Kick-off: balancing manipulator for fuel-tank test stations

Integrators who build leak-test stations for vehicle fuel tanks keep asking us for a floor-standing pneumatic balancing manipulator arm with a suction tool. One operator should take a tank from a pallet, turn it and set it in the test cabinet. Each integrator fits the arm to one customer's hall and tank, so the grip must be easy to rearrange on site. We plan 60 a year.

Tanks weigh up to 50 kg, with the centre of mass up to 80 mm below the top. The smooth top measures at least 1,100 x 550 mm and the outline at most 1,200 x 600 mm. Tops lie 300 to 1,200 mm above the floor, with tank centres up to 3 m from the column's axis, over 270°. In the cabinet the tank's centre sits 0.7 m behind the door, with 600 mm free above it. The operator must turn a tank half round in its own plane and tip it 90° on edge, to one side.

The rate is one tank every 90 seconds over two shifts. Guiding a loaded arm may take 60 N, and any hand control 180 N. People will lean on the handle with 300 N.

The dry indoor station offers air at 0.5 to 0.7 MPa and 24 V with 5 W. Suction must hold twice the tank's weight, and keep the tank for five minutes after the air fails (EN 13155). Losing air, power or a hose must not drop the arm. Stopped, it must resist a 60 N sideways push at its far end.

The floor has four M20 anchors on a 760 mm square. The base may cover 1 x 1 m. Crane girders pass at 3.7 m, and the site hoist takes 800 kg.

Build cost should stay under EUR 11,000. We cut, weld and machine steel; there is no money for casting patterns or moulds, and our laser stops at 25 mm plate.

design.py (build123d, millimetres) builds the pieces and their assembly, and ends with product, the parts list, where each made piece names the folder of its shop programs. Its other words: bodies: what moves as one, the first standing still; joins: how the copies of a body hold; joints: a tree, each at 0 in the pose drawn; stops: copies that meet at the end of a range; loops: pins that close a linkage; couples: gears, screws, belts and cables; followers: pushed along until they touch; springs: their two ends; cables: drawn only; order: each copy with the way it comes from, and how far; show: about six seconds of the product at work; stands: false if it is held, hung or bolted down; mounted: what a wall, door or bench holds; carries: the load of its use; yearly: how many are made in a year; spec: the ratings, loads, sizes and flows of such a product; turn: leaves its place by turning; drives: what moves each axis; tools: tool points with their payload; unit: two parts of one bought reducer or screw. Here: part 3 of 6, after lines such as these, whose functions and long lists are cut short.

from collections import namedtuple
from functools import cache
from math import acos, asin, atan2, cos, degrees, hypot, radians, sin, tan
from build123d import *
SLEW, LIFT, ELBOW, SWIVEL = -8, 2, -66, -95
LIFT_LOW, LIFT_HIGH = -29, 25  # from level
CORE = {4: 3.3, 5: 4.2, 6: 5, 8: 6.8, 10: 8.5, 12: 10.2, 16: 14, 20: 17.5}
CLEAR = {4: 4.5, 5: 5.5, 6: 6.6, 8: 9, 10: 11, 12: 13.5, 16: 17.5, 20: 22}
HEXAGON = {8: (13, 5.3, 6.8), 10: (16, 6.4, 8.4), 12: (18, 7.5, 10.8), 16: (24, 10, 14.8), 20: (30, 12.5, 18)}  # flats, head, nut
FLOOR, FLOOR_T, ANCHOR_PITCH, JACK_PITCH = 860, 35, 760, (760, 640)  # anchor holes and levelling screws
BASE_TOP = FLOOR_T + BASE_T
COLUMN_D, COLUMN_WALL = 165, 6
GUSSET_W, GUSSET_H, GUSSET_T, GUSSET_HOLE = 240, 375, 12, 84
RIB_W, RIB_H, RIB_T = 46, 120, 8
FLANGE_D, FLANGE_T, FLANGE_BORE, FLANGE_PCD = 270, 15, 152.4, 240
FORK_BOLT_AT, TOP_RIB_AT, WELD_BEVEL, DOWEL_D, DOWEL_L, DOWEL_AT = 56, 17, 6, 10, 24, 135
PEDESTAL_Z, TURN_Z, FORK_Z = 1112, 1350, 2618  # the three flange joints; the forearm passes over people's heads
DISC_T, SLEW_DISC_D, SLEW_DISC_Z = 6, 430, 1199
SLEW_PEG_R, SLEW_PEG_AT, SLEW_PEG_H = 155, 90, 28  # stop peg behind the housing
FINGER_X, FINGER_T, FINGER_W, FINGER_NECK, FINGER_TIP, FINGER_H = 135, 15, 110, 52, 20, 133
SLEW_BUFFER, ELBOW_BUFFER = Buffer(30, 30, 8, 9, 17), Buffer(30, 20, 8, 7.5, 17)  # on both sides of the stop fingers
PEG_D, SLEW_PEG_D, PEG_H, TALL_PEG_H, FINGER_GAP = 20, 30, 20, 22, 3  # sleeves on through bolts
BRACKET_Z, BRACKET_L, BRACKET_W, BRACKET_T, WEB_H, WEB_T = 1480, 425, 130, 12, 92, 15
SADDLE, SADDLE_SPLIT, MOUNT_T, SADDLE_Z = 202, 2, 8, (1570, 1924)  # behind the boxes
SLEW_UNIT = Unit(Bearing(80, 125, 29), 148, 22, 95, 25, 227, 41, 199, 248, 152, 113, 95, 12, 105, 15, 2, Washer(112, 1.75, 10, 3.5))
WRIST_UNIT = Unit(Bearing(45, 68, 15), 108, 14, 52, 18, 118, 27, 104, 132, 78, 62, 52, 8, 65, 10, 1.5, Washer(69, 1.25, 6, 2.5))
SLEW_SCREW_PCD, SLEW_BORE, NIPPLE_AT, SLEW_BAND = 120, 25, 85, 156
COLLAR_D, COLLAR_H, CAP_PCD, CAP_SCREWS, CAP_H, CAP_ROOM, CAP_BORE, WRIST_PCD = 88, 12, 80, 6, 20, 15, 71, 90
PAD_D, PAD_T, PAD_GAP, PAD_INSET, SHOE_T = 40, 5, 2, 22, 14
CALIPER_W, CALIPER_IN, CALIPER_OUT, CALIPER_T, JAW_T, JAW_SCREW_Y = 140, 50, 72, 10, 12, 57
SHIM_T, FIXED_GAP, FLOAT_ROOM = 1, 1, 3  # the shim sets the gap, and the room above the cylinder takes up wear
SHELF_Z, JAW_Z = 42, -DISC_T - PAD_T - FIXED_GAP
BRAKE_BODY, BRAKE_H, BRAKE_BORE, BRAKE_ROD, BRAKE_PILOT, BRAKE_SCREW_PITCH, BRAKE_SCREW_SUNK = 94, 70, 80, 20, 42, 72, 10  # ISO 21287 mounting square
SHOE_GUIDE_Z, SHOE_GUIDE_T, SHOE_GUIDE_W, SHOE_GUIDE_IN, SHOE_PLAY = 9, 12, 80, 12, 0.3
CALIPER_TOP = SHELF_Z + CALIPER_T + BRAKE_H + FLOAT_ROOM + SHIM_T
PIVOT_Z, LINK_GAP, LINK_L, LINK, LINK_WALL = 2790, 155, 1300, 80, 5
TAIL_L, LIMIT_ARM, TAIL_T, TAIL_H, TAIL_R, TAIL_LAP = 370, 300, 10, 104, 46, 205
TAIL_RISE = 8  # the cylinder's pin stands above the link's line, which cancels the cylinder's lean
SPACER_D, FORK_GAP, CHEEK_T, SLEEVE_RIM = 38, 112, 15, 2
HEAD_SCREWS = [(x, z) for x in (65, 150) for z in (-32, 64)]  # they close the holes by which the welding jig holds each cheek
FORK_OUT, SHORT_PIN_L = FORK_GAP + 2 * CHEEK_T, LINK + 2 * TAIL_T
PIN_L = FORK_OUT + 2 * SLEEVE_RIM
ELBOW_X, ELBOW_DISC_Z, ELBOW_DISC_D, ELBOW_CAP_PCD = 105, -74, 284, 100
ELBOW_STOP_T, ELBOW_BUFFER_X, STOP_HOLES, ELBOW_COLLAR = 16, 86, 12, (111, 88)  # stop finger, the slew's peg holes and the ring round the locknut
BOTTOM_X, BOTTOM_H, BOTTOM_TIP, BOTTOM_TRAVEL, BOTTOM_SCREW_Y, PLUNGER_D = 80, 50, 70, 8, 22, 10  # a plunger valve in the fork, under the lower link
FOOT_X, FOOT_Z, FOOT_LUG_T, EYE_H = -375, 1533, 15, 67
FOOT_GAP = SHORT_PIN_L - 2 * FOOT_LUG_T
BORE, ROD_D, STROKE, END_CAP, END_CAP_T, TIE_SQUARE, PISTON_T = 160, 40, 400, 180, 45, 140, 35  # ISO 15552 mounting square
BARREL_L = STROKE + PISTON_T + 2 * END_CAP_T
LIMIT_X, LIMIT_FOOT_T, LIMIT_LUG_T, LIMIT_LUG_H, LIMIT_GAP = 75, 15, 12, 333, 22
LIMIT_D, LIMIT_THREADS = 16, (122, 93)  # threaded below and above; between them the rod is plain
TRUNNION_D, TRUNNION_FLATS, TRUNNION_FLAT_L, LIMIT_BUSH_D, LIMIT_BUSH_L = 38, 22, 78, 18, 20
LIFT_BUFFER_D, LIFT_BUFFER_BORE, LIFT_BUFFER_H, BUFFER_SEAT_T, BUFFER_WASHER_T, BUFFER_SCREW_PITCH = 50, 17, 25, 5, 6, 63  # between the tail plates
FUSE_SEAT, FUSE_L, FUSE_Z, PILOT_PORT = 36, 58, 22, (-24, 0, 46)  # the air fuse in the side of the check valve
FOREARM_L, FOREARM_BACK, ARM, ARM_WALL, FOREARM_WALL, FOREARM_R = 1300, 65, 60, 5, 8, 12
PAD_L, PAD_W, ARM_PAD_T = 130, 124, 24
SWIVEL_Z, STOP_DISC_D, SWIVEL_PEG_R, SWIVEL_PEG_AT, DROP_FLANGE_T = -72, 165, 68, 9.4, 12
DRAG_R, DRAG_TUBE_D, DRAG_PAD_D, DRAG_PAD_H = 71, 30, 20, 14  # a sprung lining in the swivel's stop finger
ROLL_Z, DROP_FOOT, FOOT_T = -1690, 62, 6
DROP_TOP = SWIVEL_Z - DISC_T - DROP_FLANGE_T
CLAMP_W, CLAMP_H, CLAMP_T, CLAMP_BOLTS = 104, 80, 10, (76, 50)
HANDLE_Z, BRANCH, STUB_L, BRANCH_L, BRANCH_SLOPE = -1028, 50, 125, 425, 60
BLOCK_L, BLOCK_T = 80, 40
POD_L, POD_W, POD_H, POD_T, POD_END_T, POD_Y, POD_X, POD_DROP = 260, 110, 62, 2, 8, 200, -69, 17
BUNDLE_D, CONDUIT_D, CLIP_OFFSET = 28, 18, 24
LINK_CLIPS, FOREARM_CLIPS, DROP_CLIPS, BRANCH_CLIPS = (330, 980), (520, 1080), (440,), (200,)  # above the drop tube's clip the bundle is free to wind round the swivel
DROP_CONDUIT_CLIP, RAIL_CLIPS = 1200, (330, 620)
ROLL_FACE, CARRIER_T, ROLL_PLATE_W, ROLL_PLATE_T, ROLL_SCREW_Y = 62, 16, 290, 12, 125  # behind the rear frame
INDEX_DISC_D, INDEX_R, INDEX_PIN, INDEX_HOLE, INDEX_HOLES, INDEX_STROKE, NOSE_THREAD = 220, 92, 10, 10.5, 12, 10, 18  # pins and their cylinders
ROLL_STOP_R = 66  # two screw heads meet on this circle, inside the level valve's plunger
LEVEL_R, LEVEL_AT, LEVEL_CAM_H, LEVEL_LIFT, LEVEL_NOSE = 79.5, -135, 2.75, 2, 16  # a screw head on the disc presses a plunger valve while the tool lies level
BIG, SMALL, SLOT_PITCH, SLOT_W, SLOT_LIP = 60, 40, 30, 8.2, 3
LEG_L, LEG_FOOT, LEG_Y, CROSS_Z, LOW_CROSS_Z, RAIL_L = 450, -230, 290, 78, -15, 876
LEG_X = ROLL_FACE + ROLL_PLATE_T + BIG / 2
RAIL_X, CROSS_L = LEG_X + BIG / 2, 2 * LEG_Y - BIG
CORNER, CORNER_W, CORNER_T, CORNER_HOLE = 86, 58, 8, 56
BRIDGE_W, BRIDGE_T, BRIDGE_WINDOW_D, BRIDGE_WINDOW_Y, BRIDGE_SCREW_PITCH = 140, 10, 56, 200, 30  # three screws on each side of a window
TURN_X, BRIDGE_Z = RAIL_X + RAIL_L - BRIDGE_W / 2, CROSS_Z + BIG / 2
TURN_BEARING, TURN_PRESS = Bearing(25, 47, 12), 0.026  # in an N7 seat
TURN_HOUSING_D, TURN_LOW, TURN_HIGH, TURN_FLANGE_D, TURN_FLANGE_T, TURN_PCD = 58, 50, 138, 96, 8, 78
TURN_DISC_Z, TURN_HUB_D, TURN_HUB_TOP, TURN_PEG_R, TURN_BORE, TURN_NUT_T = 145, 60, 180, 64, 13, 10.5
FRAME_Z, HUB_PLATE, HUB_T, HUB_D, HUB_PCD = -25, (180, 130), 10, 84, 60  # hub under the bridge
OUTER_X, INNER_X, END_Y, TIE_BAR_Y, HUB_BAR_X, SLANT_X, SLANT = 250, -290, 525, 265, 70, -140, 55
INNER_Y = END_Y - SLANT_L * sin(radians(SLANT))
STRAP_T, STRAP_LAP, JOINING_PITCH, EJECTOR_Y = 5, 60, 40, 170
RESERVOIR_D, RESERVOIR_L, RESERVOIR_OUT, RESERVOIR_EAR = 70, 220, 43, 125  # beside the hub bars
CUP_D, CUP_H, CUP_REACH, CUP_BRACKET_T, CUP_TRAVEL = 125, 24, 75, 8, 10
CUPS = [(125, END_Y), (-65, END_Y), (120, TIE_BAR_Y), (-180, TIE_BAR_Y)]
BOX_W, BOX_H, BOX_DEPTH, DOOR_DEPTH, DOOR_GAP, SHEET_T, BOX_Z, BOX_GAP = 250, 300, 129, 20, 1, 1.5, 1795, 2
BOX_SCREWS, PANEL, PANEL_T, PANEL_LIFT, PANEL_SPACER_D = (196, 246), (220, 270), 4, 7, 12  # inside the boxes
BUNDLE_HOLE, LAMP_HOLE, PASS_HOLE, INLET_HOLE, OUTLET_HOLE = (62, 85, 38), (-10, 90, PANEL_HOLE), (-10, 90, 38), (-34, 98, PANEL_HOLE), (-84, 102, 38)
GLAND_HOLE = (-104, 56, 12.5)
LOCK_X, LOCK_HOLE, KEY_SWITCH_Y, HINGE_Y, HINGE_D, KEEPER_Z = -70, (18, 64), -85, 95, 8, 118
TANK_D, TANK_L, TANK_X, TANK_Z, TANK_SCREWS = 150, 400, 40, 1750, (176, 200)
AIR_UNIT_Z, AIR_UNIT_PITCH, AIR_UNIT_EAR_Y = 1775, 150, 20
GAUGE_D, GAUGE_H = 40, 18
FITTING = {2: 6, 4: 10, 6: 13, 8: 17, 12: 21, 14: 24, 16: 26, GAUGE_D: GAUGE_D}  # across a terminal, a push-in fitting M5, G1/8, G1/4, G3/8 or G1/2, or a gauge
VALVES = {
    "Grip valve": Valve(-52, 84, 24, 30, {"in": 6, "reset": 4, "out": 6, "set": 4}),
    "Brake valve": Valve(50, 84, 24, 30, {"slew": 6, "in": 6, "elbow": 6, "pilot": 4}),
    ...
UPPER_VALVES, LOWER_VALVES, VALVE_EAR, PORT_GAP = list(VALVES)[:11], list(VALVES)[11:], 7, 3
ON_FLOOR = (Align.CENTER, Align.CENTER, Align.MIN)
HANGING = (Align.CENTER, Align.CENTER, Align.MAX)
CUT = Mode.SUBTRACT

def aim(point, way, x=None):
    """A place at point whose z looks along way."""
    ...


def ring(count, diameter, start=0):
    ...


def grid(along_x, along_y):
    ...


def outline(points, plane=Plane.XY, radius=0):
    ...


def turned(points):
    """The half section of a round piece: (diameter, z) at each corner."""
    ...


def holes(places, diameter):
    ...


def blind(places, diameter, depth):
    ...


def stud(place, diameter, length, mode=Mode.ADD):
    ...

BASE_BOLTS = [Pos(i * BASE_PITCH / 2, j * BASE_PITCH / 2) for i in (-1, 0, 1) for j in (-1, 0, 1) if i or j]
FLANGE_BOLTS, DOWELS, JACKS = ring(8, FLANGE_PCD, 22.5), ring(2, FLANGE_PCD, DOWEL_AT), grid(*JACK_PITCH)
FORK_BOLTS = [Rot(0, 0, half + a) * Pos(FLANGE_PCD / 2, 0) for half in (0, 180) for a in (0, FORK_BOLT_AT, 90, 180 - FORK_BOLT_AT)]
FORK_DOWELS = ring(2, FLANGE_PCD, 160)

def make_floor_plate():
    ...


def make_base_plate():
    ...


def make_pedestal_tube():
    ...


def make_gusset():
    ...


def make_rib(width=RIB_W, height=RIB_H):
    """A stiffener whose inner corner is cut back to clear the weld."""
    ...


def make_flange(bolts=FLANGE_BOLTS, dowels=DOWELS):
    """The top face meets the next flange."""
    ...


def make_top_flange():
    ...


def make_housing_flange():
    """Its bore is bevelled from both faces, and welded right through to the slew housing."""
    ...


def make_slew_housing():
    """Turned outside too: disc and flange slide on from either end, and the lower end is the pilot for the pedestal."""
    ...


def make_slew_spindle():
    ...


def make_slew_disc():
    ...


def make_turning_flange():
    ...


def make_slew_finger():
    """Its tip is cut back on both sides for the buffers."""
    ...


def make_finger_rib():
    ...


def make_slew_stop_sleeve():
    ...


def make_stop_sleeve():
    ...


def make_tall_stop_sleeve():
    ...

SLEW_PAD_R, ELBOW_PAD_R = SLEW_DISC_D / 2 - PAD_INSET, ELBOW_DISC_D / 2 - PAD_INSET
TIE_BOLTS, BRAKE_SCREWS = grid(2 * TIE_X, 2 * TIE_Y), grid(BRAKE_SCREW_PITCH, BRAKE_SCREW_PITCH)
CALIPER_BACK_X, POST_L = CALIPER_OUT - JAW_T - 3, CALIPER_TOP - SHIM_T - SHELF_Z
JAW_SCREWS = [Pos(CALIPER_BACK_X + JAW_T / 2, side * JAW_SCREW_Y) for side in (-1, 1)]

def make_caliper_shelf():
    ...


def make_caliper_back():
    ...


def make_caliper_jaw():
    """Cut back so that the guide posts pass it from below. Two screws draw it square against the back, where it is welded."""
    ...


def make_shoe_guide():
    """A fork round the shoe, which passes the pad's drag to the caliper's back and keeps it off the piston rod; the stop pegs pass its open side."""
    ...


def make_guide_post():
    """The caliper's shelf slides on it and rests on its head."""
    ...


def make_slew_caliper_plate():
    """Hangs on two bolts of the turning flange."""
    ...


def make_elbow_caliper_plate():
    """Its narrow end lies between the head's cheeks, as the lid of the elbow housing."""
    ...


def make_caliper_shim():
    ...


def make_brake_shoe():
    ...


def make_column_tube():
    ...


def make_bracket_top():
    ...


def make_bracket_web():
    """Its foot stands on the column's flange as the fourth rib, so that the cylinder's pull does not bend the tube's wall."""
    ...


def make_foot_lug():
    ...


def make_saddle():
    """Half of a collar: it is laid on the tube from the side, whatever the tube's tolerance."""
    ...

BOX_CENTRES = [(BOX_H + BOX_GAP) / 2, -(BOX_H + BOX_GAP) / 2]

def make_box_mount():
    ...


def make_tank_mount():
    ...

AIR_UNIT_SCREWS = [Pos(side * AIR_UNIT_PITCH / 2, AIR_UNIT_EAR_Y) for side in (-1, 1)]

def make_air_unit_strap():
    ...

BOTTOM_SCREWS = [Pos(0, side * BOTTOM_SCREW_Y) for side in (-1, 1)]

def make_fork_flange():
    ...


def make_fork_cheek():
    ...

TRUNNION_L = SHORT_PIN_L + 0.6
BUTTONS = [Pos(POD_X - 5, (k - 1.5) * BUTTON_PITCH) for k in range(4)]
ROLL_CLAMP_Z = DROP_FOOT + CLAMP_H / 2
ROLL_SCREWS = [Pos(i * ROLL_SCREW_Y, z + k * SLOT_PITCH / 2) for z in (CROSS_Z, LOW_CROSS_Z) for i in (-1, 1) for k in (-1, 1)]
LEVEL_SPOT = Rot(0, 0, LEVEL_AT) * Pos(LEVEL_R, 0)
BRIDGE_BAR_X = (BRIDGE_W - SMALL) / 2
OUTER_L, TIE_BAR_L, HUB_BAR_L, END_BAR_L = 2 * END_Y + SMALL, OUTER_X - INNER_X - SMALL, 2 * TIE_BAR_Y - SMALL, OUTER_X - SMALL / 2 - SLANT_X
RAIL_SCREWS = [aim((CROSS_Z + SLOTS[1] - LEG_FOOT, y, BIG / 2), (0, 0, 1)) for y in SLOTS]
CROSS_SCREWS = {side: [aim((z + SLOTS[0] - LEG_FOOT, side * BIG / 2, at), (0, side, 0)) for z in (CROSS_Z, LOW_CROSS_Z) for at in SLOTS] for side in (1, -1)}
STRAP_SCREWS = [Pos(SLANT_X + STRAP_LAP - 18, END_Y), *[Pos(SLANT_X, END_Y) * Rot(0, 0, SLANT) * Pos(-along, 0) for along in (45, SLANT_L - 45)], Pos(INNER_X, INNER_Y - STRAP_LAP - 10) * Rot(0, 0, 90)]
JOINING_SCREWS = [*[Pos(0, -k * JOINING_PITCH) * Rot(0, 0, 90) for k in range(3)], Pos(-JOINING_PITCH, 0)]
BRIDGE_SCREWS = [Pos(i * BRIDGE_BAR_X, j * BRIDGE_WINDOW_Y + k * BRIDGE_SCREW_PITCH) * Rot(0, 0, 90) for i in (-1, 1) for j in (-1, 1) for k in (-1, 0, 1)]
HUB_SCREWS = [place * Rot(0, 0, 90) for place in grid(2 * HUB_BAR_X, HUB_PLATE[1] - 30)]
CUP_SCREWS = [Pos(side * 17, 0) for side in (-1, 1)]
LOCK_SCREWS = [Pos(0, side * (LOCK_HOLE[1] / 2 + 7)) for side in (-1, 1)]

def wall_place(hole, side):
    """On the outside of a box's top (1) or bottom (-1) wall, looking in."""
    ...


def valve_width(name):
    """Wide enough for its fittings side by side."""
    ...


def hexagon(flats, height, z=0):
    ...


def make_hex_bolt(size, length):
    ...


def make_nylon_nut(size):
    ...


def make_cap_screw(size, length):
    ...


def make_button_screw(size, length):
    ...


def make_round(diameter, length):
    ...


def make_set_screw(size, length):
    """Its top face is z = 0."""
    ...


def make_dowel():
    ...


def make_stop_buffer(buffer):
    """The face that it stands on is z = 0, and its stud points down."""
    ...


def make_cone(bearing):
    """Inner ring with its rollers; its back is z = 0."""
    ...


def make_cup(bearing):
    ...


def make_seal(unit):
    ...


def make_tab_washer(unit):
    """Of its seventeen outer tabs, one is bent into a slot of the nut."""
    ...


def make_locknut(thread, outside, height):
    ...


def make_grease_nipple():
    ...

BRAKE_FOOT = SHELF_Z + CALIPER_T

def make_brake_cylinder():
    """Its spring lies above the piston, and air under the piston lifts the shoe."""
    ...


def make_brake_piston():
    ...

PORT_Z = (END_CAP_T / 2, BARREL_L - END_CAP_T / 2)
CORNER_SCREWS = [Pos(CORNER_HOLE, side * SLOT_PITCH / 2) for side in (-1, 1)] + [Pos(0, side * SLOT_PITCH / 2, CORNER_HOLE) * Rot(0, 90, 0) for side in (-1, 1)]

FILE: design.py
def make_corner_bracket():
    with BuildPart() as piece:
        extrude(outline([(0, 0), (CORNER, 0), (CORNER, CORNER_T), (CORNER_T, CORNER), (0, CORNER)], Plane.XZ), amount=CORNER_W / 2, both=True)
        with Locations(*[(CORNER_T, side * 13, CORNER_T) for side in (-1, 1)]):
            Box(CORNER, 23, CORNER, align=(Align.MIN, Align.CENTER, Align.MIN), mode=CUT)
        holes(CORNER_SCREWS, CLEAR[8])
    return piece.part


def make_end_cap(side):
    tip = CORE[8] + 0.06
    barbed = turned([(0, 0), (tip, 0), *[corner for z in (-2, -5, -8) for corner in ((tip, z), (tip - 1, z - 2), (tip, z - 2))][:-1], (0, -10)])
    with BuildPart() as piece:
        with BuildSketch():
            RectangleRounded(side, side, 2)
        extrude(amount=4)
        peg = revolve(barbed, Axis.Z, mode=Mode.PRIVATE)
        with Locations(*(grid(SLOT_PITCH, SLOT_PITCH) if side == BIG else [(0, 0)])):
            add(peg)
    return piece.part


EJECTOR_SCREWS = [Pos(side * 45, 0) for side in (-1, 1)]
# Each port: its mouth, the way it looks, and the diameter of its tube.
Port = namedtuple("Port", "mouth way d")
EJECTOR_PORTS = {"air": Port((-38, -8, 21), (-1, 0, 0), 4), "zone": Port((-38, 8, 21), (-1, 0, 0), 4), "blow-off": Port((38, 0, 21), (1, 0, 0), 4), "reservoir": Port((-24, 19, 26), (0, 1, 0), 6),
                 **{k: Port((x, 19 * side, 26), (0, side, 0), 6) for k, (x, side) in enumerate(((0, 1), (24, 1), (12, -1), (-12, -1)), 1)}}


def fittings(ports):
    for mouth, outward, d in ports.values():
        stud(aim(mouth, -Vector(outward)), 2 * d - 0.5, 6)


def make_ejector():
    """Along x, with filter, check valve, air saving, blow-off and a valve that passes while the vacuum stands; a vacuum port for each cup."""
    with BuildPart() as piece:
        Box(110, 22, CORNER_T, align=ON_FLOOR)
        Box(70, 26, 34, align=ON_FLOOR)
        fittings(EJECTOR_PORTS)
        holes(EJECTOR_SCREWS, CLEAR[8])
    return piece.part


RESERVOIR_SCREWS = [Pos(side * RESERVOIR_EAR, 0) for side in (-1, 1)]
RESERVOIR_BOSS, RESERVOIR_PORT_X = RESERVOIR_D / 2 + 6, -80


def make_vacuum_reservoir():
    """Along x on its strap, which lies on z = 0; the bosses for gauge and tube look to +y."""
    def shell(d, h):
        return outline([(-h, 0), (h, 0), (h - 2, 0.3 * d), (h - 12, d / 2), (12 - h, d / 2), (2 - h, 0.3 * d)], Plane.XY.offset(RESERVOIR_OUT))
    axis = Axis((0, 0, RESERVOIR_OUT), (1, 0, 0))
    with BuildPart() as piece:
        Box(2 * RESERVOIR_EAR + 20, 22, CORNER_T, align=ON_FLOOR)
        with Locations((-70, 0), (70, 0)):
            Box(20, 22, CORNER_T + 4, align=ON_FLOOR)
        revolve(shell(RESERVOIR_D, RESERVOIR_L / 2), axis)
        for x, d in ((0, 18), (RESERVOIR_PORT_X, 11)):
            stud(aim((x, 0, RESERVOIR_OUT), (0, 1, 0)), d, RESERVOIR_BOSS)
        revolve(shell(RESERVOIR_D - 2, RESERVOIR_L / 2 - 1), axis, mode=CUT)
        blind([aim((0, RESERVOIR_BOSS, RESERVOIR_OUT), (0, 1, 0))], 9.73, 10)  # G1/8
        holes(RESERVOIR_SCREWS, CLEAR[8])
    return piece.part


def make_vacuum_gauge():
    with BuildPart() as piece:
        revolve(turned([(0, -6), (9.73, -6), (9.73, 0), (14, 0), (14, 6), (42, 6), (42, 28), (38, 28), (38, 26), (0, 26)]), Axis.Z)
    return piece.part


# The two plunger valves: the plunger looks along z, and its collar runs in a closed room.
BOTTOM_PORTS = {which: Port((18, y, 20), (1, 0, 0), 4) for which, y in (("in", -6), ("out", 6))}
LEVEL_PORTS = {which: Port((-17, 0, z), (-1, 0, 0), 4) for which, z in (("in", -14), ("out", -28))}
PLUNGER_COLLAR, PLUNGER_COLLAR_T, BOTTOM_ROOM, LEVEL_ROOM = 13, 4, 30, -6


def plunger_room(collar, up, down, mouth):
    """The collar's upper face stands at that height, with so much travel up and down."""
    blind([(0, 0, collar + up)], PLUNGER_COLLAR + 0.06, up + PLUNGER_COLLAR_T + down)
    blind([(0, 0, mouth)], PLUNGER_D + 0.06, mouth - collar)


def make_bottom_valve():
    with BuildPart() as piece:
        Box(24, 2 * BOTTOM_SCREW_Y + 12, 5, align=ON_FLOOR)
        Box(24, 26, BOTTOM_H, align=ON_FLOOR)
        fittings(BOTTOM_PORTS)
        plunger_room(BOTTOM_ROOM, 0, BOTTOM_TRAVEL, BOTTOM_H)
        holes(BOTTOM_SCREWS, CLEAR[5])
    return piece.part


def make_bottom_plunger():
    with BuildPart() as piece:
        stud((0, 0, BOTTOM_ROOM - PLUNGER_COLLAR_T), PLUNGER_COLLAR, PLUNGER_COLLAR_T)
        stud((0, 0, BOTTOM_ROOM), PLUNGER_D, BOTTOM_TIP - BOTTOM_ROOM)
        fillet(piece.edges().sort_by(Axis.Z)[-1], PLUNGER_D / 2 - 0.5)
    return piece.part


def make_level_valve():
    """Its shoulder is z = 0."""
    with BuildPart() as piece:
        revolve(turned([(0, -36), (20, -36), (22, -35), (22, 0), (LEVEL_NOSE, 0), (LEVEL_NOSE, CARRIER_T), (0, CARRIER_T)]), Axis.Z)
        for mouth, outward, d in LEVEL_PORTS.values():
            stud(aim(mouth, -Vector(outward)), 2 * d, 8)
        plunger_room(LEVEL_ROOM, LEVEL_LIFT, LEVEL_LIFT, CARRIER_T)
    return piece.part


def make_level_plunger():
    """Drawn pressed in; its coned tip rides up the screw's head."""
    tip, low = ROLL_FACE - DISC_T - LEVEL_CAM_H - ARM / 2, LEVEL_ROOM - PLUNGER_COLLAR_T
    with BuildPart() as piece:
        revolve(turned([(0, low), (PLUNGER_COLLAR, low), (PLUNGER_COLLAR, LEVEL_ROOM), (PLUNGER_D, LEVEL_ROOM), (PLUNGER_D, tip - 1.3), (4.5, tip), (0, tip)]), Axis.Z)
    return piece.part


def make_suction_cup():
    with BuildPart() as piece:
        revolve(turned([(10, 0), (30, 0), (34, -7), (52, -10), (56, -14), (CUP_D - 6, -19), (CUP_D, -CUP_H), (CUP_D - 6, -CUP_H), (50, -17), (10, -14)]), Axis.Z)
    return piece.part


def make_stem_fitting():
    with BuildPart() as piece:
        revolve(turned([(2.5, -4), (5, -4), (5, 0), (10, 0), (10, 14), (6, 14), (6, 4), (2.5, 4)]), Axis.Z)
    return piece.part


@cache
def make_panel_device(kind):
    """A 22 mm panel device: the panel's face is z = 0, and the body hangs below."""
    head = {"button": [(36, 0), (36, 13), (31, 13), (31, 4), (24, 4), (24, 10), (0, 10)], "stop": [(30, 0), (30, 8), (18, 8), (18, 15), (40, 15), (40, 21), (28, 26), (0, 27)],
            "key": [(30, 0), (30, 6), (22, 8), (22, 14), (0, 14)], "lamp": [(60, 0), (60, 6), (34, 14), (22, 18), (22, 42), (40, 56), (26, 76), (50, 90), (50, 150), (0, 150)]}[kind]
    deep = {"lamp": 12, "key": 36}.get(kind, 44)
    with BuildPart() as piece:
        revolve(turned([(0, -deep), (20, -deep), (20, -10), (22, -10), (22, 0), *head]), Axis.Z)
        if kind == "key":
            with Locations((0, 0, 14)):
                Box(2.5, 20, 18, align=ON_FLOOR)
    return piece.part


def make_grommet(hole, grip, lip=6):
    with BuildPart() as piece:
        revolve(turned([(hole - 6, -2), (hole + 6, -2), (hole + 6, 0), (hole, 0), (hole, grip), (hole + lip, grip), (hole + lip, grip + 2), (hole - 6, grip + 2)]), Axis.Z)
    return piece.part


def make_gland():
    """M12 x 1.5, closed on the cord; its thread points to -z."""
    with BuildPart() as piece:
        revolve(turned([(0, -8), (12, -8), (12, 5.5), (14, 5.5), (14, 18), (11, 22), (0, 22)]), Axis.Z)
        hexagon(15, 3.5)
        hexagon(15, 8, 7)
        Hole(3)
    return piece.part


def make_hinge_half(door):
    """The box's half carries the pin, whose head keeps the door's half from lifting; z is the hinge's axis and the side wall lies at -x."""
    with BuildPart() as piece:
        Cylinder(HINGE_D / 2, 20, align=ON_FLOOR if door else HANGING)
        with Locations((-5, -DOOR_GAP / 2 if door else DOOR_GAP / 2)):
            Box(5, 7, 20, align=(Align.MIN, Align.MAX if door else Align.MIN, Align.MIN if door else Align.MAX))
        if door:
            holes([(0, 0)], 4.06)
        else:
            revolve(turned([(0, 0), (4, 0), (4, 20.2), (HINGE_D - 1, 20.2), (HINGE_D - 1, 22), (0, 23)]), Axis.Z)
    return piece.part


DOOR_FACE = BOX_DEPTH + DOOR_GAP + DOOR_DEPTH
LOCK_DEPTH = DOOR_FACE - KEEPER_Z


def make_door_lock():
    """The door's face is z = 0."""
    with BuildPart() as piece:
        with BuildSketch():
            RectangleRounded(26, 90, 4)
        extrude(amount=6)
        Box(LOCK_HOLE[0] - 0.6, LOCK_HOLE[1] - 0.6, 14, align=HANGING)
        Cylinder(8, LOCK_DEPTH, align=HANGING)
        with Locations((0, -4, 6)):
            Box(14, 52, 2, align=HANGING, mode=CUT)
        blind([(0, 0, 6)], 10.06, 6 + LOCK_DEPTH)
        blind([place * Rot(180, 0, 0) for place in LOCK_SCREWS], 4, 5.2)
    return piece.part


def make_lock_cam():
    """The knob and its spindle, which ends in a square."""
    with BuildPart() as piece:
        stud((0, 0, -LOCK_DEPTH), 10, LOCK_DEPTH + 4)
        stud((0, 0, 4), 13, 7)
        with Locations((0, 0, -LOCK_DEPTH)):
            Box(6, 6, 2.8, align=HANGING)
        stud((0, 0, -LOCK_DEPTH - 3), 4, 10, CUT)
    return piece.part


def make_lock_tongue():
    with BuildPart() as piece:
        with BuildSketch(Plane.XY.offset(-LOCK_DEPTH)):
            SlotCenterPoint((-20, 0), (0, 0), 16)
            Rectangle(6.1, 6.1, mode=CUT)
        extrude(amount=-3)
    return piece.part


PORT_H = 8


def valve_port(name, which):
    """The fittings stand in one row, toward the door."""
    ports = VALVES[name].ports
    widths = [FITTING[d] + PORT_GAP for d in ports.values()]
    k = list(ports).index(which)
    return sum(widths[:k]) + (widths[k] - sum(widths)) / 2, 0, VALVES[name].depth


def make_valve(name):
    """A regulator has its knob on top, and its gauge looks at the door."""
    (_, _, height, depth, ports, _), width = VALVES[name], valve_width(name)
    with BuildPart() as piece:
        Box(width + 4 * VALVE_EAR - 2, 14, 4, align=ON_FLOOR)
        with BuildSketch():
            RectangleRounded(width, height, height / 2 - 16 if name == "Booster" else 3)
        extrude(amount=depth)
        for which, d in ports.items():
            stud(valve_port(name, which), FITTING[d], GAUGE_H if which == "gauge" else PORT_H)
        if "gauge" in ports:
            blind([Pos(valve_port(name, "gauge")) * Pos(0, 0, GAUGE_H)], GAUGE_D - 4, 2)
            stud(aim((0, height / 2, depth / 2), (0, 1, 0)), 38, 26)
            stud(aim((0, height / 2 + 26, depth / 2), (0, 1, 0)), 26, 20)
        holes([(side * (width / 2 + VALVE_EAR), 0) for side in (-1, 1)], CLEAR[4])
    return piece.part


TANK_FOOT = TANK_D / 2 + 8


def make_air_tank():
    """Upright, with its feet toward -y; safety valve on top, drain below, check valve and shut-off at the inlet."""
    def shell(d, h):
        return turned([(0, -h), (0.45 * d, 3 - h), (0.8 * d, 14 - h), (0.96 * d, 30 - h), (d, 48 - h), (d, h - 48), (0.96 * d, h - 30), (0.8 * d, h - 14), (0.45 * d, h - 3), (0, h)])
    with BuildPart() as piece:
        revolve(shell(TANK_D, TANK_L / 2), Axis.Z)
        for z in (-TANK_SCREWS[1] / 2, TANK_SCREWS[1] / 2):
            with Locations((0, -TANK_FOOT, z)):
                Box(TANK_SCREWS[0] + 26, 4, 30, align=(Align.CENTER, Align.MIN, Align.CENTER))
                Box(60, 20, 30, align=(Align.CENTER, Align.MIN, Align.CENTER))
            stud((0, 0, 1.45 * z - 2), TANK_D + 3, 4)
        stud((0, 0, TANK_L / 2 - 4), 20, 40)
        stud((0, 0, -TANK_L / 2 - 52), 16, 56)
        stud(aim((0, 0, -TANK_L / 2 - 34), (0, -1, 0)), 10, 30)
        stud(aim((0, 0, 10), (1, 0, 0)), 20, TANK_D / 2 + 22)
        stud(aim((0, 0, -20), (0, 1, 0)), 26, TANK_D / 2 + 45)
        stud((0, TANK_D / 2 + 32, -100), 24, 80)
        revolve(shell(TANK_D - 5, TANK_L / 2 - 2.5), Axis.Z, mode=CUT)
        with Locations(*[aim((place.position.X, -TANK_FOOT, place.position.Y), (0, 1, 0)) for place in grid(*TANK_SCREWS)]):
            Hole(CLEAR[8] / 2, 5)
    return piece.part


def make_plug(body, length, nose):
    """On the end of a lead, which enters at the origin."""
    with BuildPart() as piece:
        revolve(turned([(0, 0), (body - 4, 0), (body, 8), (body, length - 16), (nose, length - 16), (nose, length - 1), (nose - 2, length), (0, length)]), Axis.Z)
    return piece.part


def make_air_unit():
    """Filter-regulator with gauge and mist separator on a wall bracket; z stands off the strap and y is up."""
    with BuildPart() as piece:
        Box(AIR_UNIT_PITCH + 18, 56, 4, align=ON_FLOOR)
        with Locations((-33, 0, 4), (33, 0, 4)):
            Box(56, 48, 56, align=ON_FLOOR)
        stud(aim((-78, 0, 36), (1, 0, 0)), 22, 156)
        for x in (-33, 33):
            stud(aim((x, -24, 32), (0, -1, 0)), 46, 82)
            stud(aim((x, -106, 32), (0, -1, 0)), 14, 18)
        stud(aim((33, 24, 32), (0, 1, 0)), 38, 46)
        stud((33, 0, 60), 42, 24)
        stud((70, 0, 36), 15, 26)
        holes(AIR_UNIT_SCREWS, CLEAR[6])
    return piece.part


# ================================================================ frames of the links
STAND = Rot(90, 0, 0)  # a plate's x, y become x, z; its thickness runs to -y
ACROSS = Location(Plane.YZ)  # a plate's x, y become y, z; its thickness runs to +x
OVER = Rot(180, 0, 0)


def linkage(lift):
    """The cylinder's frame, the limit rod's frame, and their lengths between pins, in the column's frame."""
    def toward(start, arm):
        dx, _, dz = (Pos(0, 0, PIVOT_Z) * Rot(0, -lift, 0) * Pos(-arm, 0, TAIL_RISE)).position - start
        return Pos(start) * Rot(0, degrees(atan2(dx, dz)), 0), hypot(dx, dz)
    cylinder, length = toward(Vector(FOOT_X, 0, FOOT_Z), TAIL_L)
    limiter, reach = toward((cylinder * Pos(LIMIT_X, 0, EYE_H + BARREL_L + LIMIT_FOOT_T + LIMIT_LUG_H)).position, LIMIT_ARM)
    return cylinder, length, limiter, reach


GROUND = Location()
COLUMN = Rot(0, 0, SLEW)
LOWER = COLUMN * Pos(0, 0, PIVOT_Z) * Rot(0, -LIFT, 0)
UPPER = Pos(0, 0, LINK_GAP) * LOWER
HEAD = LOWER * Pos(LINK_L, 0, 0) * Rot(0, LIFT, 0)
ELBOW_AXIS = HEAD * Pos(ELBOW_X, 0, ELBOW_DISC_Z)
ELBOW_SPINDLE = ELBOW_AXIS * Rot(0, 0, ELBOW)
FOREARM = ELBOW_SPINDLE * Pos(0, 0, -DISC_T - ARM_PAD_T - ARM / 2)
SWIVEL_AXIS = FOREARM * Pos(FOREARM_L, 0, SWIVEL_Z)
DROP = FOREARM * Pos(FOREARM_L, 0, 0) * Rot(0, 0, SWIVEL)
SWIVEL_SPINDLE = DROP * Pos(0, 0, SWIVEL_Z)
TOOL = DROP * Pos(0, 0, ROLL_Z)
ROLL_AXIS = TOOL * aim((ROLL_FACE, 0, 0), (-1, 0, 0), (0, 0, 1))
TURN = TOOL * Pos(TURN_X, 0, 0)
SLEW_AXIS = Pos(0, 0, TURN_Z - FLANGE_T) * OVER
SLEW_SPINDLE = COLUMN * SLEW_AXIS
PEDESTAL_TOP = Pos(0, 0, PEDESTAL_Z) * Rot(0, 0, 45)
CYLINDER, CYLINDER_L, LIMITER, LIMITER_L = linkage(LIFT)
CYLINDER, LIMITER = COLUMN * CYLINDER, COLUMN * LIMITER
BARREL = CYLINDER * Pos(0, 0, EYE_H)
CHECK_VALVE = BARREL * aim((0, END_CAP / 2, PORT_Z[1]), (0, 1, 0), (1, 0, 0))
AIR_FUSE = CHECK_VALVE * aim((-FUSE_SEAT, 0, FUSE_Z), (-1, 0, 0), (0, 1, 0))
# The trunnion carries a buffer below and above, and a pair of nuts on the limit rod waits for each.
BUFFER_SEATS = [LIMITER * Pos(0, 0, LIMITER_L) * side * Pos(0, 0, TRUNNION_FLATS / 2) for side in (OVER, GROUND)]
BUFFER_FACE = TRUNNION_FLATS / 2 + BUFFER_SEAT_T + LIFT_BUFFER_H + BUFFER_WASHER_T
LIMIT_NUTS = [LIMITER * Pos(0, 0, linkage(end)[3]) * side * Pos(0, 0, BUFFER_FACE + k * HEXAGON[LIMIT_D][2]) for end, side in ((LIFT_HIGH, OVER), (LIFT_LOW, GROUND)) for k in (0, 1)]
BOTTOM_VALVE = COLUMN * Pos(BOTTOM_X, 0, FORK_Z + FLANGE_T)
CHEEK_FACES = [[HEAD * aim((x, side * FORK_OUT / 2, z), (0, side, 0)) for x, z in HEAD_SCREWS] for side in (-1, 1)]
LINK_PIVOTS = [frame * STAND for frame in (LOWER, UPPER, HEAD, HEAD * Pos(0, 0, LINK_GAP))]
PINS = [(place, PIN_L) for place in LINK_PIVOTS] + [(CYLINDER * STAND, SHORT_PIN_L), (LOWER * Pos(-TAIL_L, 0, TAIL_RISE) * STAND, SHORT_PIN_L), (LIMITER * Pos(0, 0, LIMITER_L) * STAND, TRUNNION_L)]
PIN_ENDS = [place * side * Pos(0, 0, length / 2) for place, length in PINS for side in (GROUND, OVER)]
PIVOT_SIDES = [place * side for place in LINK_PIVOTS for side in (GROUND, OVER)]
CALIPERS = [COLUMN * Rot(0, 0, 180) * Pos(SLEW_PAD_R, 0, SLEW_DISC_Z), ELBOW_AXIS * Pos(ELBOW_PAD_R, 0, 0)]
BRAKE_CYLINDERS = [CALIPERS[0], CALIPERS[1] * Rot(0, 0, 180)]  # both have their ports on the side of the control boxes
SLEW_PEG = Rot(0, 0, SLEW_PEG_AT) * Pos(SLEW_PEG_R, 0, SLEW_DISC_Z)
PEGS = [SWIVEL_SPINDLE * Rot(0, 0, side * SWIVEL_PEG_AT) * Pos(SWIVEL_PEG_R, 0, 0) for side in (1, -1)]

SLEW_BUFFERS = [COLUMN * aim((FINGER_X + FINGER_T / 2, side * FINGER_TIP / 2, SLEW_DISC_Z + SLEW_BUFFER.z), (0, side, 0)) for side in (1, -1)]
ELBOW_BUFFERS = [ELBOW_AXIS * aim((-ELBOW_BUFFER_X, side * ELBOW_STOP_T / 2, ELBOW_BUFFER.z), (0, side, 0)) for side in (1, -1)]
DRAG = SWIVEL_AXIS * Pos(-DRAG_R, 0, 0)
TALL_PEGS = [TURN * Pos(0, -TURN_PEG_R, BRIDGE_Z), TURN * Pos(TURN_PEG_R, 0, TURN_DISC_Z) * OVER]
PEG_NUTS = [place * OVER * Pos(0, 0, grip) for place, grip in zip(PEGS + TALL_PEGS, (DISC_T, DISC_T, BRIDGE_T, DISC_T))]
ROLL_STOPS = [TOOL * aim((ARM / 2 + CARRIER_T, 0, -ROLL_STOP_R), (1, 0, 0)), TOOL * aim((ROLL_FACE - DISC_T, -ROLL_STOP_R, 0), (-1, 0, 0))]
STUB = DROP * Pos(-ARM / 2 - CLAMP_T, 0, HANDLE_Z) * Location(Plane((0, 0, 0), (-1, 0, 0), (0, -1, 0)))
SLOPE = STUB * Pos(STUB_L, 0, 0) * Rot(0, 0, BRANCH_SLOPE)
BLOCK = SLOPE * Pos(BRANCH_L + BLOCK_T / 2, 0, 0)
BAR = Pos(BLOCK.position) * Location((0, 0, 0), DROP.orientation)
PODS = [BAR * Pos(0, side * POD_Y, 0) for side in (1, -1)]
POD_BUTTONS = [pod * Pos(0, 0, POD_T - POD_DROP) * place for pod in PODS for place in BUTTONS]
POD_GROMMETS = [pod * aim((POD_X, -side * POD_L / 2, -POD_DROP - POD_H / 2), (0, side, 0)) for pod, side in zip(PODS, (1, -1))]
CLAMPS = [DROP * aim((ARM / 2, 0, HANDLE_Z), (1, 0, 0), (0, 1, 0)), TOOL * aim((-ARM / 2, 0, ROLL_CLAMP_Z), (-1, 0, 0), (0, 1, 0))]
DROP_TUBE = DROP * Location(Plane((0, 0, DROP_TOP), (0, 0, -1), (-1, 0, 0)))
INDEXERS = [TOOL * aim((ARM / 2, 0, -INDEX_R), (1, 0, 0), (0, 1, 0)), TURN * Pos(0, INDEX_R, BRIDGE_Z - BRIDGE_T)]
LEVEL_VALVE = TOOL * Pos(ARM / 2, 0, 0) * ACROSS * Pos(LEVEL_SPOT.position)
BOXES = [COLUMN * Pos(0, -SADDLE / 2 - MOUNT_T, BOX_Z + z) * STAND for z in BOX_CENTRES]
PANEL_Z = SHEET_T + PANEL_LIFT + PANEL_T
VALVE_AT = {name: BOXES[name in LOWER_VALVES] * Pos(x, y, PANEL_Z) for name, (x, y, *_) in VALVES.items()}
DOORS = [box * Pos(0, 0, DOOR_FACE) for box in BOXES]
HINGES = [box * Pos(BOX_W / 2 + 5, y, BOX_DEPTH + DOOR_GAP / 2) * Rot(-90, 0, 0) for box in BOXES for y in (-HINGE_Y, HINGE_Y)]
LAMP = BOXES[0] * aim((LAMP_HOLE[0], BOX_H / 2, LAMP_HOLE[1]), (0, 1, 0))
GLAND = BOXES[1] * wall_place(GLAND_HOLE, -1) * OVER
KEY_SWITCH = DOORS[0] * Pos(0, KEY_SWITCH_Y, 0)
TANK = COLUMN * Pos(TANK_X, SADDLE / 2 + MOUNT_T + TANK_FOOT, TANK_Z)
AIR_UNIT = COLUMN * Pos(SADDLE / 2, 0, AIR_UNIT_Z) * ACROSS
AIR_PLUG, SUPPLY_PLUG = aim((-170, -590, 9), (0, -1, 0)), aim((-620, -300, 7), (-1, -1, 0))
HOSE_CLIPS = [*[UPPER * Pos(x, 0, LINK / 2) for x in LINK_CLIPS], *[FOREARM * Pos(x, CLIP_OFFSET / 2, ARM / 2) * Rot(0, 0, 180) for x in FOREARM_CLIPS],
              SWIVEL_AXIS * Pos(0, CLIP_OFFSET, WRIST_UNIT.top + CAP_H) * Rot(0, 0, 180),
              *[DROP_TUBE * Pos(x, -CLIP_OFFSET / 2, ARM / 2) for x in DROP_CLIPS], *[SLOPE * aim((x, -BRANCH / 2, CLIP_OFFSET / 2), (0, -1, 0), (-1, 0, 0)) for x in BRANCH_CLIPS]]

# The tool's bars, each along its own x.
BAR_Z = FRAME_Z - SMALL / 2
HALVES = [TURN * Pos(0, 0, BAR_Z), TURN * Pos(0, 0, BAR_Z) * OVER]
LEGS = [TOOL * Pos(LEG_X, side * LEG_Y, LEG_FOOT) * Rot(0, -90, 0) for side in (1, -1)]
CROSS_BARS = [TOOL * Pos(LEG_X, -CROSS_L / 2, z) * Rot(0, 0, 90) for z in (CROSS_Z, LOW_CROSS_Z)]
RAILS = [TOOL * Pos(RAIL_X, side * LEG_Y, CROSS_Z) for side in (1, -1)]
BRIDGE_BARS = [TURN * Pos(side * BRIDGE_BAR_X, -CROSS_L / 2, BRIDGE_Z - BRIDGE_T - SMALL / 2) * Rot(0, 0, 90) for side in (-1, 1)]
OUTER_BAR = HALVES[0] * Pos(OUTER_X, -OUTER_L / 2) * Rot(0, 0, 90)
INNER_BAR = HALVES[0] * Pos(INNER_X, INNER_Y) * Rot(0, 0, -90)
END_BARS = [half * Pos(OUTER_X - SMALL / 2, END_Y) * Rot(0, 0, 180) for half in HALVES]
SLANT_BARS = [half * Pos(SLANT_X, END_Y) * Rot(0, 0, 180 + SLANT) for half in HALVES]
TIE_BARS = [half * Pos(OUTER_X - SMALL / 2, TIE_BAR_Y) * Rot(0, 0, 180) for half in HALVES]
HUB_BARS = [HALVES[0] * Pos(side * HUB_BAR_X, -HUB_BAR_L / 2) * Rot(0, 0, 90) for side in (-1, 1)]
STEM_Z = FRAME_Z - SMALL - CUP_BRACKET_T
CUP_BRACKETS = [TURN * Pos(x, side * y, STEM_Z) * Rot(0, 0, 90 - 90 * side) for side in (1, -1) for x, y in CUPS]
STEMS = [place * Pos(0, -CUP_REACH) for place in CUP_BRACKETS]
# Each joining plate: where it is, which way up its half of the frame lies, and the bar that meets the outer bar there.
JOININGS = [(half * Pos(OUTER_X, y), turn, f"{bar} bar-{k}") for k, half, turn in ((1, HALVES[0], GROUND), (2, HALVES[1], OVER)) for y, bar in ((END_Y, "End"), (TIE_BAR_Y, "Tie"))]
SIDES = [TURN, TURN * Rot(0, 0, 180)]
EJECTORS = [side * Pos(-HUB_BAR_X, EJECTOR_Y, FRAME_Z) * Rot(0, 0, 90) for side in SIDES]
RESERVOIRS = [side * aim((-HUB_BAR_X - SMALL / 2, 0, BAR_Z), (-1, 0, 0), (0, -1, 0)) for side in SIDES]
CONDUIT_CLIPS = [DROP_TUBE * aim((DROP_CONDUIT_CLIP, ARM / 2, -CLIP_OFFSET / 2), (0, 1, 0), (-1, 0, 0)), *[RAILS[1] * Pos(x, -SLOT_PITCH / 2, BIG / 2) * Rot(0, 0, 180) for x in RAIL_CLIPS]]


def corner(point, along, up):
    return TOOL * aim(point, up, along)


# Each corner bracket, with the bars under its two legs.
CORNERS = [entry for k, s in ((1, 1), (2, -1)) for entry in (
    (corner((RAIL_X, s * LEG_Y, CROSS_Z + BIG / 2), (1, 0, 0), (0, 0, 1)), f"Rail-{k}", f"Leg-{k}"),
    (corner((RAIL_X, s * LEG_Y, CROSS_Z - BIG / 2), (1, 0, 0), (0, 0, -1)), f"Rail-{k}", f"Leg-{k}"),
    (corner((LEG_X, s * CROSS_L / 2, CROSS_Z + BIG / 2), (0, -s, 0), (0, 0, 1)), "Cross bar-1", f"Leg-{k}"),
    (corner((LEG_X, s * CROSS_L / 2, LOW_CROSS_Z - BIG / 2), (0, -s, 0), (0, 0, -1)), "Cross bar-2", f"Leg-{k}"),
    (corner((RAIL_X, s * CROSS_L / 2, CROSS_Z), (1, 0, 0), (0, -s, 0)), f"Rail-{k}", "Cross bar-1"))]
# Every slot nut: its place on the bar's face, the bar, and the thickness that its screw clamps.
Seat = namedtuple("Seat", "place bar grip")
SHORT_SEATS = [Seat(place * screw, bars[k // 2], CORNER_T) for place, *bars in CORNERS for k, screw in enumerate(CORNER_SCREWS)]
SHORT_SEATS += [Seat(half * screw * turn * Pos(0, 0, SMALL / 2), bar, STRAP_T) for k, half, turn in ((1, HALVES[0], GROUND), (2, HALVES[1], OVER))
                for screw, bar in zip(STRAP_SCREWS, (f"End bar-{k}", f"Slant bar-{k}", f"Slant bar-{k}", "Inner bar-1"))]
SHORT_SEATS += [Seat(place * screw * Pos(0, 0, CUP_BRACKET_T) * OVER, f"{'End' if CUPS[k % len(CUPS)][1] == END_Y else 'Tie'} bar-{k // len(CUPS) + 1}", CUP_BRACKET_T) for k, place in enumerate(CUP_BRACKETS) for screw in CUP_SCREWS]
SHORT_SEATS += [Seat(place * screw, f"Hub bar-{k}", CORNER_T) for places, screws in ((EJECTORS, EJECTOR_SCREWS), (RESERVOIRS, RESERVOIR_SCREWS)) for k, place in enumerate(places, 1) for screw in screws]
SHORT_SEATS += [Seat(place * screw * turn * Pos(0, 0, SMALL / 2), bar, STRAP_T) for place, turn, other in JOININGS for screw, bar in zip(JOINING_SCREWS, (*3 * ["Outer bar-1"], other))]
LONG_SEATS = [Seat(TOOL * Pos(LEG_X - BIG / 2, 0, 0) * ACROSS * screw * OVER, f"Cross bar-{k // 4 + 1}", ROLL_PLATE_T) for k, screw in enumerate(ROLL_SCREWS)]
LONG_SEATS += [Seat(TURN * Pos(0, 0, BRIDGE_Z - BRIDGE_T) * screw, f"Bridge bar-{k // 6 + 1}", BRIDGE_T) for k, screw in enumerate(BRIDGE_SCREWS)]
LONG_SEATS += [Seat(TURN * Pos(0, 0, FRAME_Z) * screw, f"Hub bar-{k // 2 + 1}", HUB_T) for k, screw in enumerate(HUB_SCREWS)]
SEATS = SHORT_SEATS + LONG_SEATS
# Screws through one bar into the core of the next: into the hub bars, from the outer bar, from the inner bar.
CORE_SCREWS = [half * aim((side * HUB_BAR_X, TIE_BAR_Y + SMALL / 2, 0), (0, 1, 0)) for half in HALVES for side in (-1, 1)]
CORE_SCREWS += [half * aim((OUTER_X + SMALL / 2, y, 0), (1, 0, 0)) for half in HALVES for y in (TIE_BAR_Y, END_Y)]
CORE_SCREWS += [half * aim((INNER_X - SMALL / 2, TIE_BAR_Y, 0), (-1, 0, 0)) for half in HALVES]
LEG_SCREWS = [leg * screw for leg, side in zip(LEGS, (1, -1)) for screw in CROSS_SCREWS[side]] + [leg * screw for leg in LEGS for screw in RAIL_SCREWS]


def radial(frame, angle, radius, z, thick, up=1):
    """A plate that stands out from the frame's z axis, centred on its thickness; up = -1 hangs it."""
    return frame * Rot(0, 0, angle) * Pos(radius, 0, z) * Rot(90 * up, 0, 0) * Pos(0, 0, -thick / 2)


def both_sides(frame, gap, thick):
    """Two upright plates, the near one first, with a gap between them."""
    return [frame * Pos(0, y, 0) * STAND for y in (-gap / 2, gap / 2 + thick)]


def bearing_places(frame, unit):
    return [frame * Pos(0, 0, unit.first), frame * Pos(0, 0, unit.second + unit.bearing.width) * OVER]


def washer_place(frame, unit):
    return frame * Pos(0, 0, unit.second + unit.bearing.width)


def locknut_place(frame, unit):
    return washer_place(frame, unit) * Pos(0, 0, unit.washer.thick)


def copies(piece, places):
    return [place * piece for place in places]


def lifted(places, z):
    return [place * Pos(0, 0, z) for place in places]


def on(frame, places, z=0, over=False):
    return [frame * Pos(0, 0, z) * place * (OVER if over else GROUND) for place in places]


if __name__ == "__main__":
    COLUMN_R, WRISTS = COLUMN_D / 2, (SWIVEL_SPINDLE, ROLL_AXIS)
    TURN_BEARINGS = [TURN * Pos(0, 0, z) for z in (TURN_LOW, TURN_HIGH - TURN_BEARING.width)]
    assembly = Compound(children=[
        make_floor_plate(),  # Floor plate-1
        *copies(make_set_screw(20, FLOOR_T), on(GROUND, JACKS, FLOOR_T)),  # Levelling screw
        Pos(0, 0, FLOOR_T) * make_base_plate(),  # Base plate-1
        *copies(make_hex_bolt(20, 50), on(GROUND, BASE_BOLTS, BASE_TOP)),  # Base bolt
        Pos(0, 0, BASE_TOP) * make_pedestal_tube(),  # Pedestal tube-1
        *copies(make_gusset(), [radial(GROUND, a, COLUMN_R, BASE_TOP, GUSSET_T) for a in range(45, 360, 90)]),  # Gusset
        *copies(make_flange(), [PEDESTAL_TOP * Pos(0, 0, -FLANGE_T), COLUMN * Pos(0, 0, TURN_Z + FLANGE_T) * OVER]),  # Flange
        PEDESTAL_TOP * make_housing_flange(),  # Housing flange-1
        COLUMN * Pos(0, 0, FORK_Z - FLANGE_T) * make_top_flange(),  # Top flange-1
        *copies(make_dowel(), lifted(on(PEDESTAL_TOP, DOWELS) + on(COLUMN, ring(2, FLANGE_PCD, -DOWEL_AT), TURN_Z) + on(COLUMN, FORK_DOWELS, FORK_Z), -DOWEL_L / 2)),  # Dowel
        *copies(make_rib(), [radial(GROUND, a, COLUMN_R, PEDESTAL_Z - FLANGE_T, RIB_T, -1) for a in range(45, 360, 90)]
                + [radial(COLUMN, a, COLUMN_R, TURN_Z + FLANGE_T, RIB_T) for a in (-90, 0, 90)] + [radial(COLUMN, a + TOP_RIB_AT, COLUMN_R, FORK_Z - FLANGE_T, RIB_T, -1) for a in range(0, 360, 90)]),  # Rib
        *copies(make_hex_bolt(12, 50), on(GROUND, FLANGE_BOLTS, PEDESTAL_Z - FLANGE_T, over=True) + on(COLUMN, FORK_BOLTS, FORK_Z + FLANGE_T)
                + on(COLUMN, FLANGE_BOLTS[:3] + FLANGE_BOLTS[5:], TURN_Z + FLANGE_T)),  # Flange bolt
        *copies(make_hex_bolt(12, 60), on(COLUMN, FLANGE_BOLTS[3:5], TURN_Z + FLANGE_T)),  # Caliper bolt
        *copies(make_nylon_nut(12), on(GROUND, FLANGE_BOLTS, PEDESTAL_Z + FLANGE_T) + on(COLUMN, FORK_BOLTS, FORK_Z - FLANGE_T, over=True)
                + on(COLUMN, FLANGE_BOLTS[:3] + FLANGE_BOLTS[5:], TURN_Z - FLANGE_T, over=True) + on(COLUMN, FLANGE_BOLTS[3:5], TURN_Z - FLANGE_T - CALIPER_T, over=True)),  # Flange nut

        Rot(0, 0, 90) * SLEW_AXIS * make_slew_housing(),  # Slew housing-1
        Rot(0, 0, 90) * SLEW_AXIS * aim((SLEW_UNIT.housing / 2, 0, NIPPLE_AT), (1, 0, 0)) * make_grease_nipple(),  # Grease nipple-1
        Pos(0, 0, SLEW_DISC_Z - DISC_T) * make_slew_disc(),  # Slew disc-1
        SLEW_SPINDLE * make_slew_spindle(),  # Slew spindle-1
        *copies(make_cone(SLEW_UNIT.bearing), bearing_places(SLEW_AXIS, SLEW_UNIT)),  # Slew bearing cone
        *copies(make_cup(SLEW_UNIT.bearing), bearing_places(SLEW_AXIS, SLEW_UNIT)),  # Slew bearing cup
        SLEW_AXIS * Pos(0, 0, SLEW_UNIT.mouth + 1) * make_seal(SLEW_UNIT),  # Slew seal-1
        washer_place(SLEW_SPINDLE, SLEW_UNIT) * make_tab_washer(SLEW_UNIT),  # Slew tab washer-1
        locknut_place(SLEW_SPINDLE, SLEW_UNIT) * make_locknut(SLEW_UNIT.bearing.bore, SLEW_UNIT.nut, SLEW_UNIT.nut_t),  # Slew locknut-1
        COLUMN * Pos(0, 0, TURN_Z - FLANGE_T) * make_turning_flange(),  # Turning flange-1
        *copies(make_cap_screw(12, 35), on(COLUMN, ring(8, SLEW_SCREW_PCD, 22.5), TURN_Z)),  # Slew screw
        COLUMN * Pos(FINGER_X, 0, TURN_Z - FLANGE_T) * ACROSS * make_slew_finger(),  # Slew finger-1
        radial(COLUMN, 180, -FINGER_X, TURN_Z - FLANGE_T, RIB_T, -1) * make_finger_rib(),  # Finger rib-1
        *copies(make_stop_buffer(SLEW_BUFFER), SLEW_BUFFERS),  # Slew buffer
        SLEW_PEG * make_slew_stop_sleeve(),  # Slew stop sleeve-1
        SLEW_PEG * Pos(0, 0, SLEW_PEG_H) * make_hex_bolt(12, 55),  # Slew stop bolt-1
        SLEW_PEG * OVER * Pos(0, 0, DISC_T) * make_nylon_nut(12),  # Slew stop nut-1
        *copies(make_stop_sleeve(), PEGS),  # Stop sleeve
        *copies(make_hex_bolt(10, 40), lifted(PEGS, PEG_H)),  # Stop bolt
        *copies(make_tall_stop_sleeve(), TALL_PEGS),  # Tall stop sleeve
        *copies(make_hex_bolt(10, 45), lifted(TALL_PEGS, TALL_PEG_H)),  # Tall stop bolt
        *copies(make_nylon_nut(10), PEG_NUTS),  # Stop nut

        *copies(make_caliper_shelf(), lifted(CALIPERS, SHELF_Z)),  # Caliper shelf
        *copies(make_caliper_back(), [c * Pos(CALIPER_BACK_X, 0, (SHELF_Z + JAW_Z) / 2) * ACROSS for c in CALIPERS]),  # Caliper back
        *copies(make_caliper_jaw(), lifted(CALIPERS, JAW_Z - JAW_T)),  # Caliper jaw
        *copies(make_button_screw(6, 20), [place for c in CALIPERS for place in on(c, JAW_SCREWS, JAW_Z - JAW_T, True)]),  # Jaw screw
        *copies(make_shoe_guide(), lifted(CALIPERS, SHOE_GUIDE_Z)),  # Shoe guide
        *copies(make_round(PAD_D, PAD_T), lifted(CALIPERS, JAW_Z) + lifted(CALIPERS, PAD_GAP)),  # Brake pad
        *copies(make_brake_shoe(), lifted(CALIPERS, PAD_GAP + PAD_T)),  # Brake shoe
        *copies(make_brake_cylinder(), BRAKE_CYLINDERS),  # Brake cylinder
        *copies(make_brake_piston(), CALIPERS),  # Brake piston
        *copies(make_cap_screw(8, 70), [place for c in CALIPERS for place in on(c, BRAKE_SCREWS, BRAKE_FOOT + BRAKE_H - BRAKE_SCREW_SUNK)]),  # Brake screw
        *copies(make_guide_post(), [place for c in CALIPERS for place in on(c, TIE_BOLTS, SHELF_Z)]),  # Guide post
        *copies(make_caliper_shim(), lifted(CALIPERS, CALIPER_TOP - SHIM_T)),  # Caliper shim
        CALIPERS[0] * Pos(0, 0, CALIPER_TOP) * make_slew_caliper_plate(),  # Slew caliper plate-1
        CALIPERS[1] * Pos(0, 0, CALIPER_TOP) * make_elbow_caliper_plate(),  # Elbow caliper plate-1
        *copies(make_hex_bolt(10, 25), [place for c in CALIPERS for place in on(c, TIE_BOLTS, CALIPER_TOP + CALIPER_T)]),  # Tie bolt

        COLUMN * Pos(0, 0, TURN_Z + FLANGE_T) * make_column_tube(),  # Column tube-1
        COLUMN * Pos(-BRACKET_L, 0, BRACKET_Z - BRACKET_T) * make_bracket_top(),  # Bracket top-1
        radial(COLUMN, 0, -BRACKET_L, BRACKET_Z - BRACKET_T, WEB_T) * make_bracket_web(),  # Bracket web-1
        *copies(make_foot_lug(), both_sides(COLUMN * Pos(FOOT_X, 0, FOOT_Z), FOOT_GAP, FOOT_LUG_T)),  # Foot lug
        *copies(make_saddle(), [COLUMN * Pos(0, 0, z) * Rot(0, 0, turn) for turn in (0, 180) for z in SADDLE_Z]),  # Saddle
        COLUMN * Pos(0, -SADDLE / 2, BOX_Z) * STAND * make_box_mount(),  # Box mount-1
        COLUMN * Pos(TANK_X, SADDLE / 2 + MOUNT_T, TANK_Z) * STAND * make_tank_mount(),  # Tank mount-1
        AIR_UNIT * Pos(0, 0, -MOUNT_T) * make_air_unit_strap(),  # Air unit strap-1
        COLUMN * Pos(0, 0, FORK_Z) * make_fork_flange(),  # Fork flange-1
        *copies(make_fork_cheek(), both_sides(COLUMN * Pos(0, 0, PIVOT_Z), FORK_GAP, CHEEK_T)),  # Fork cheek
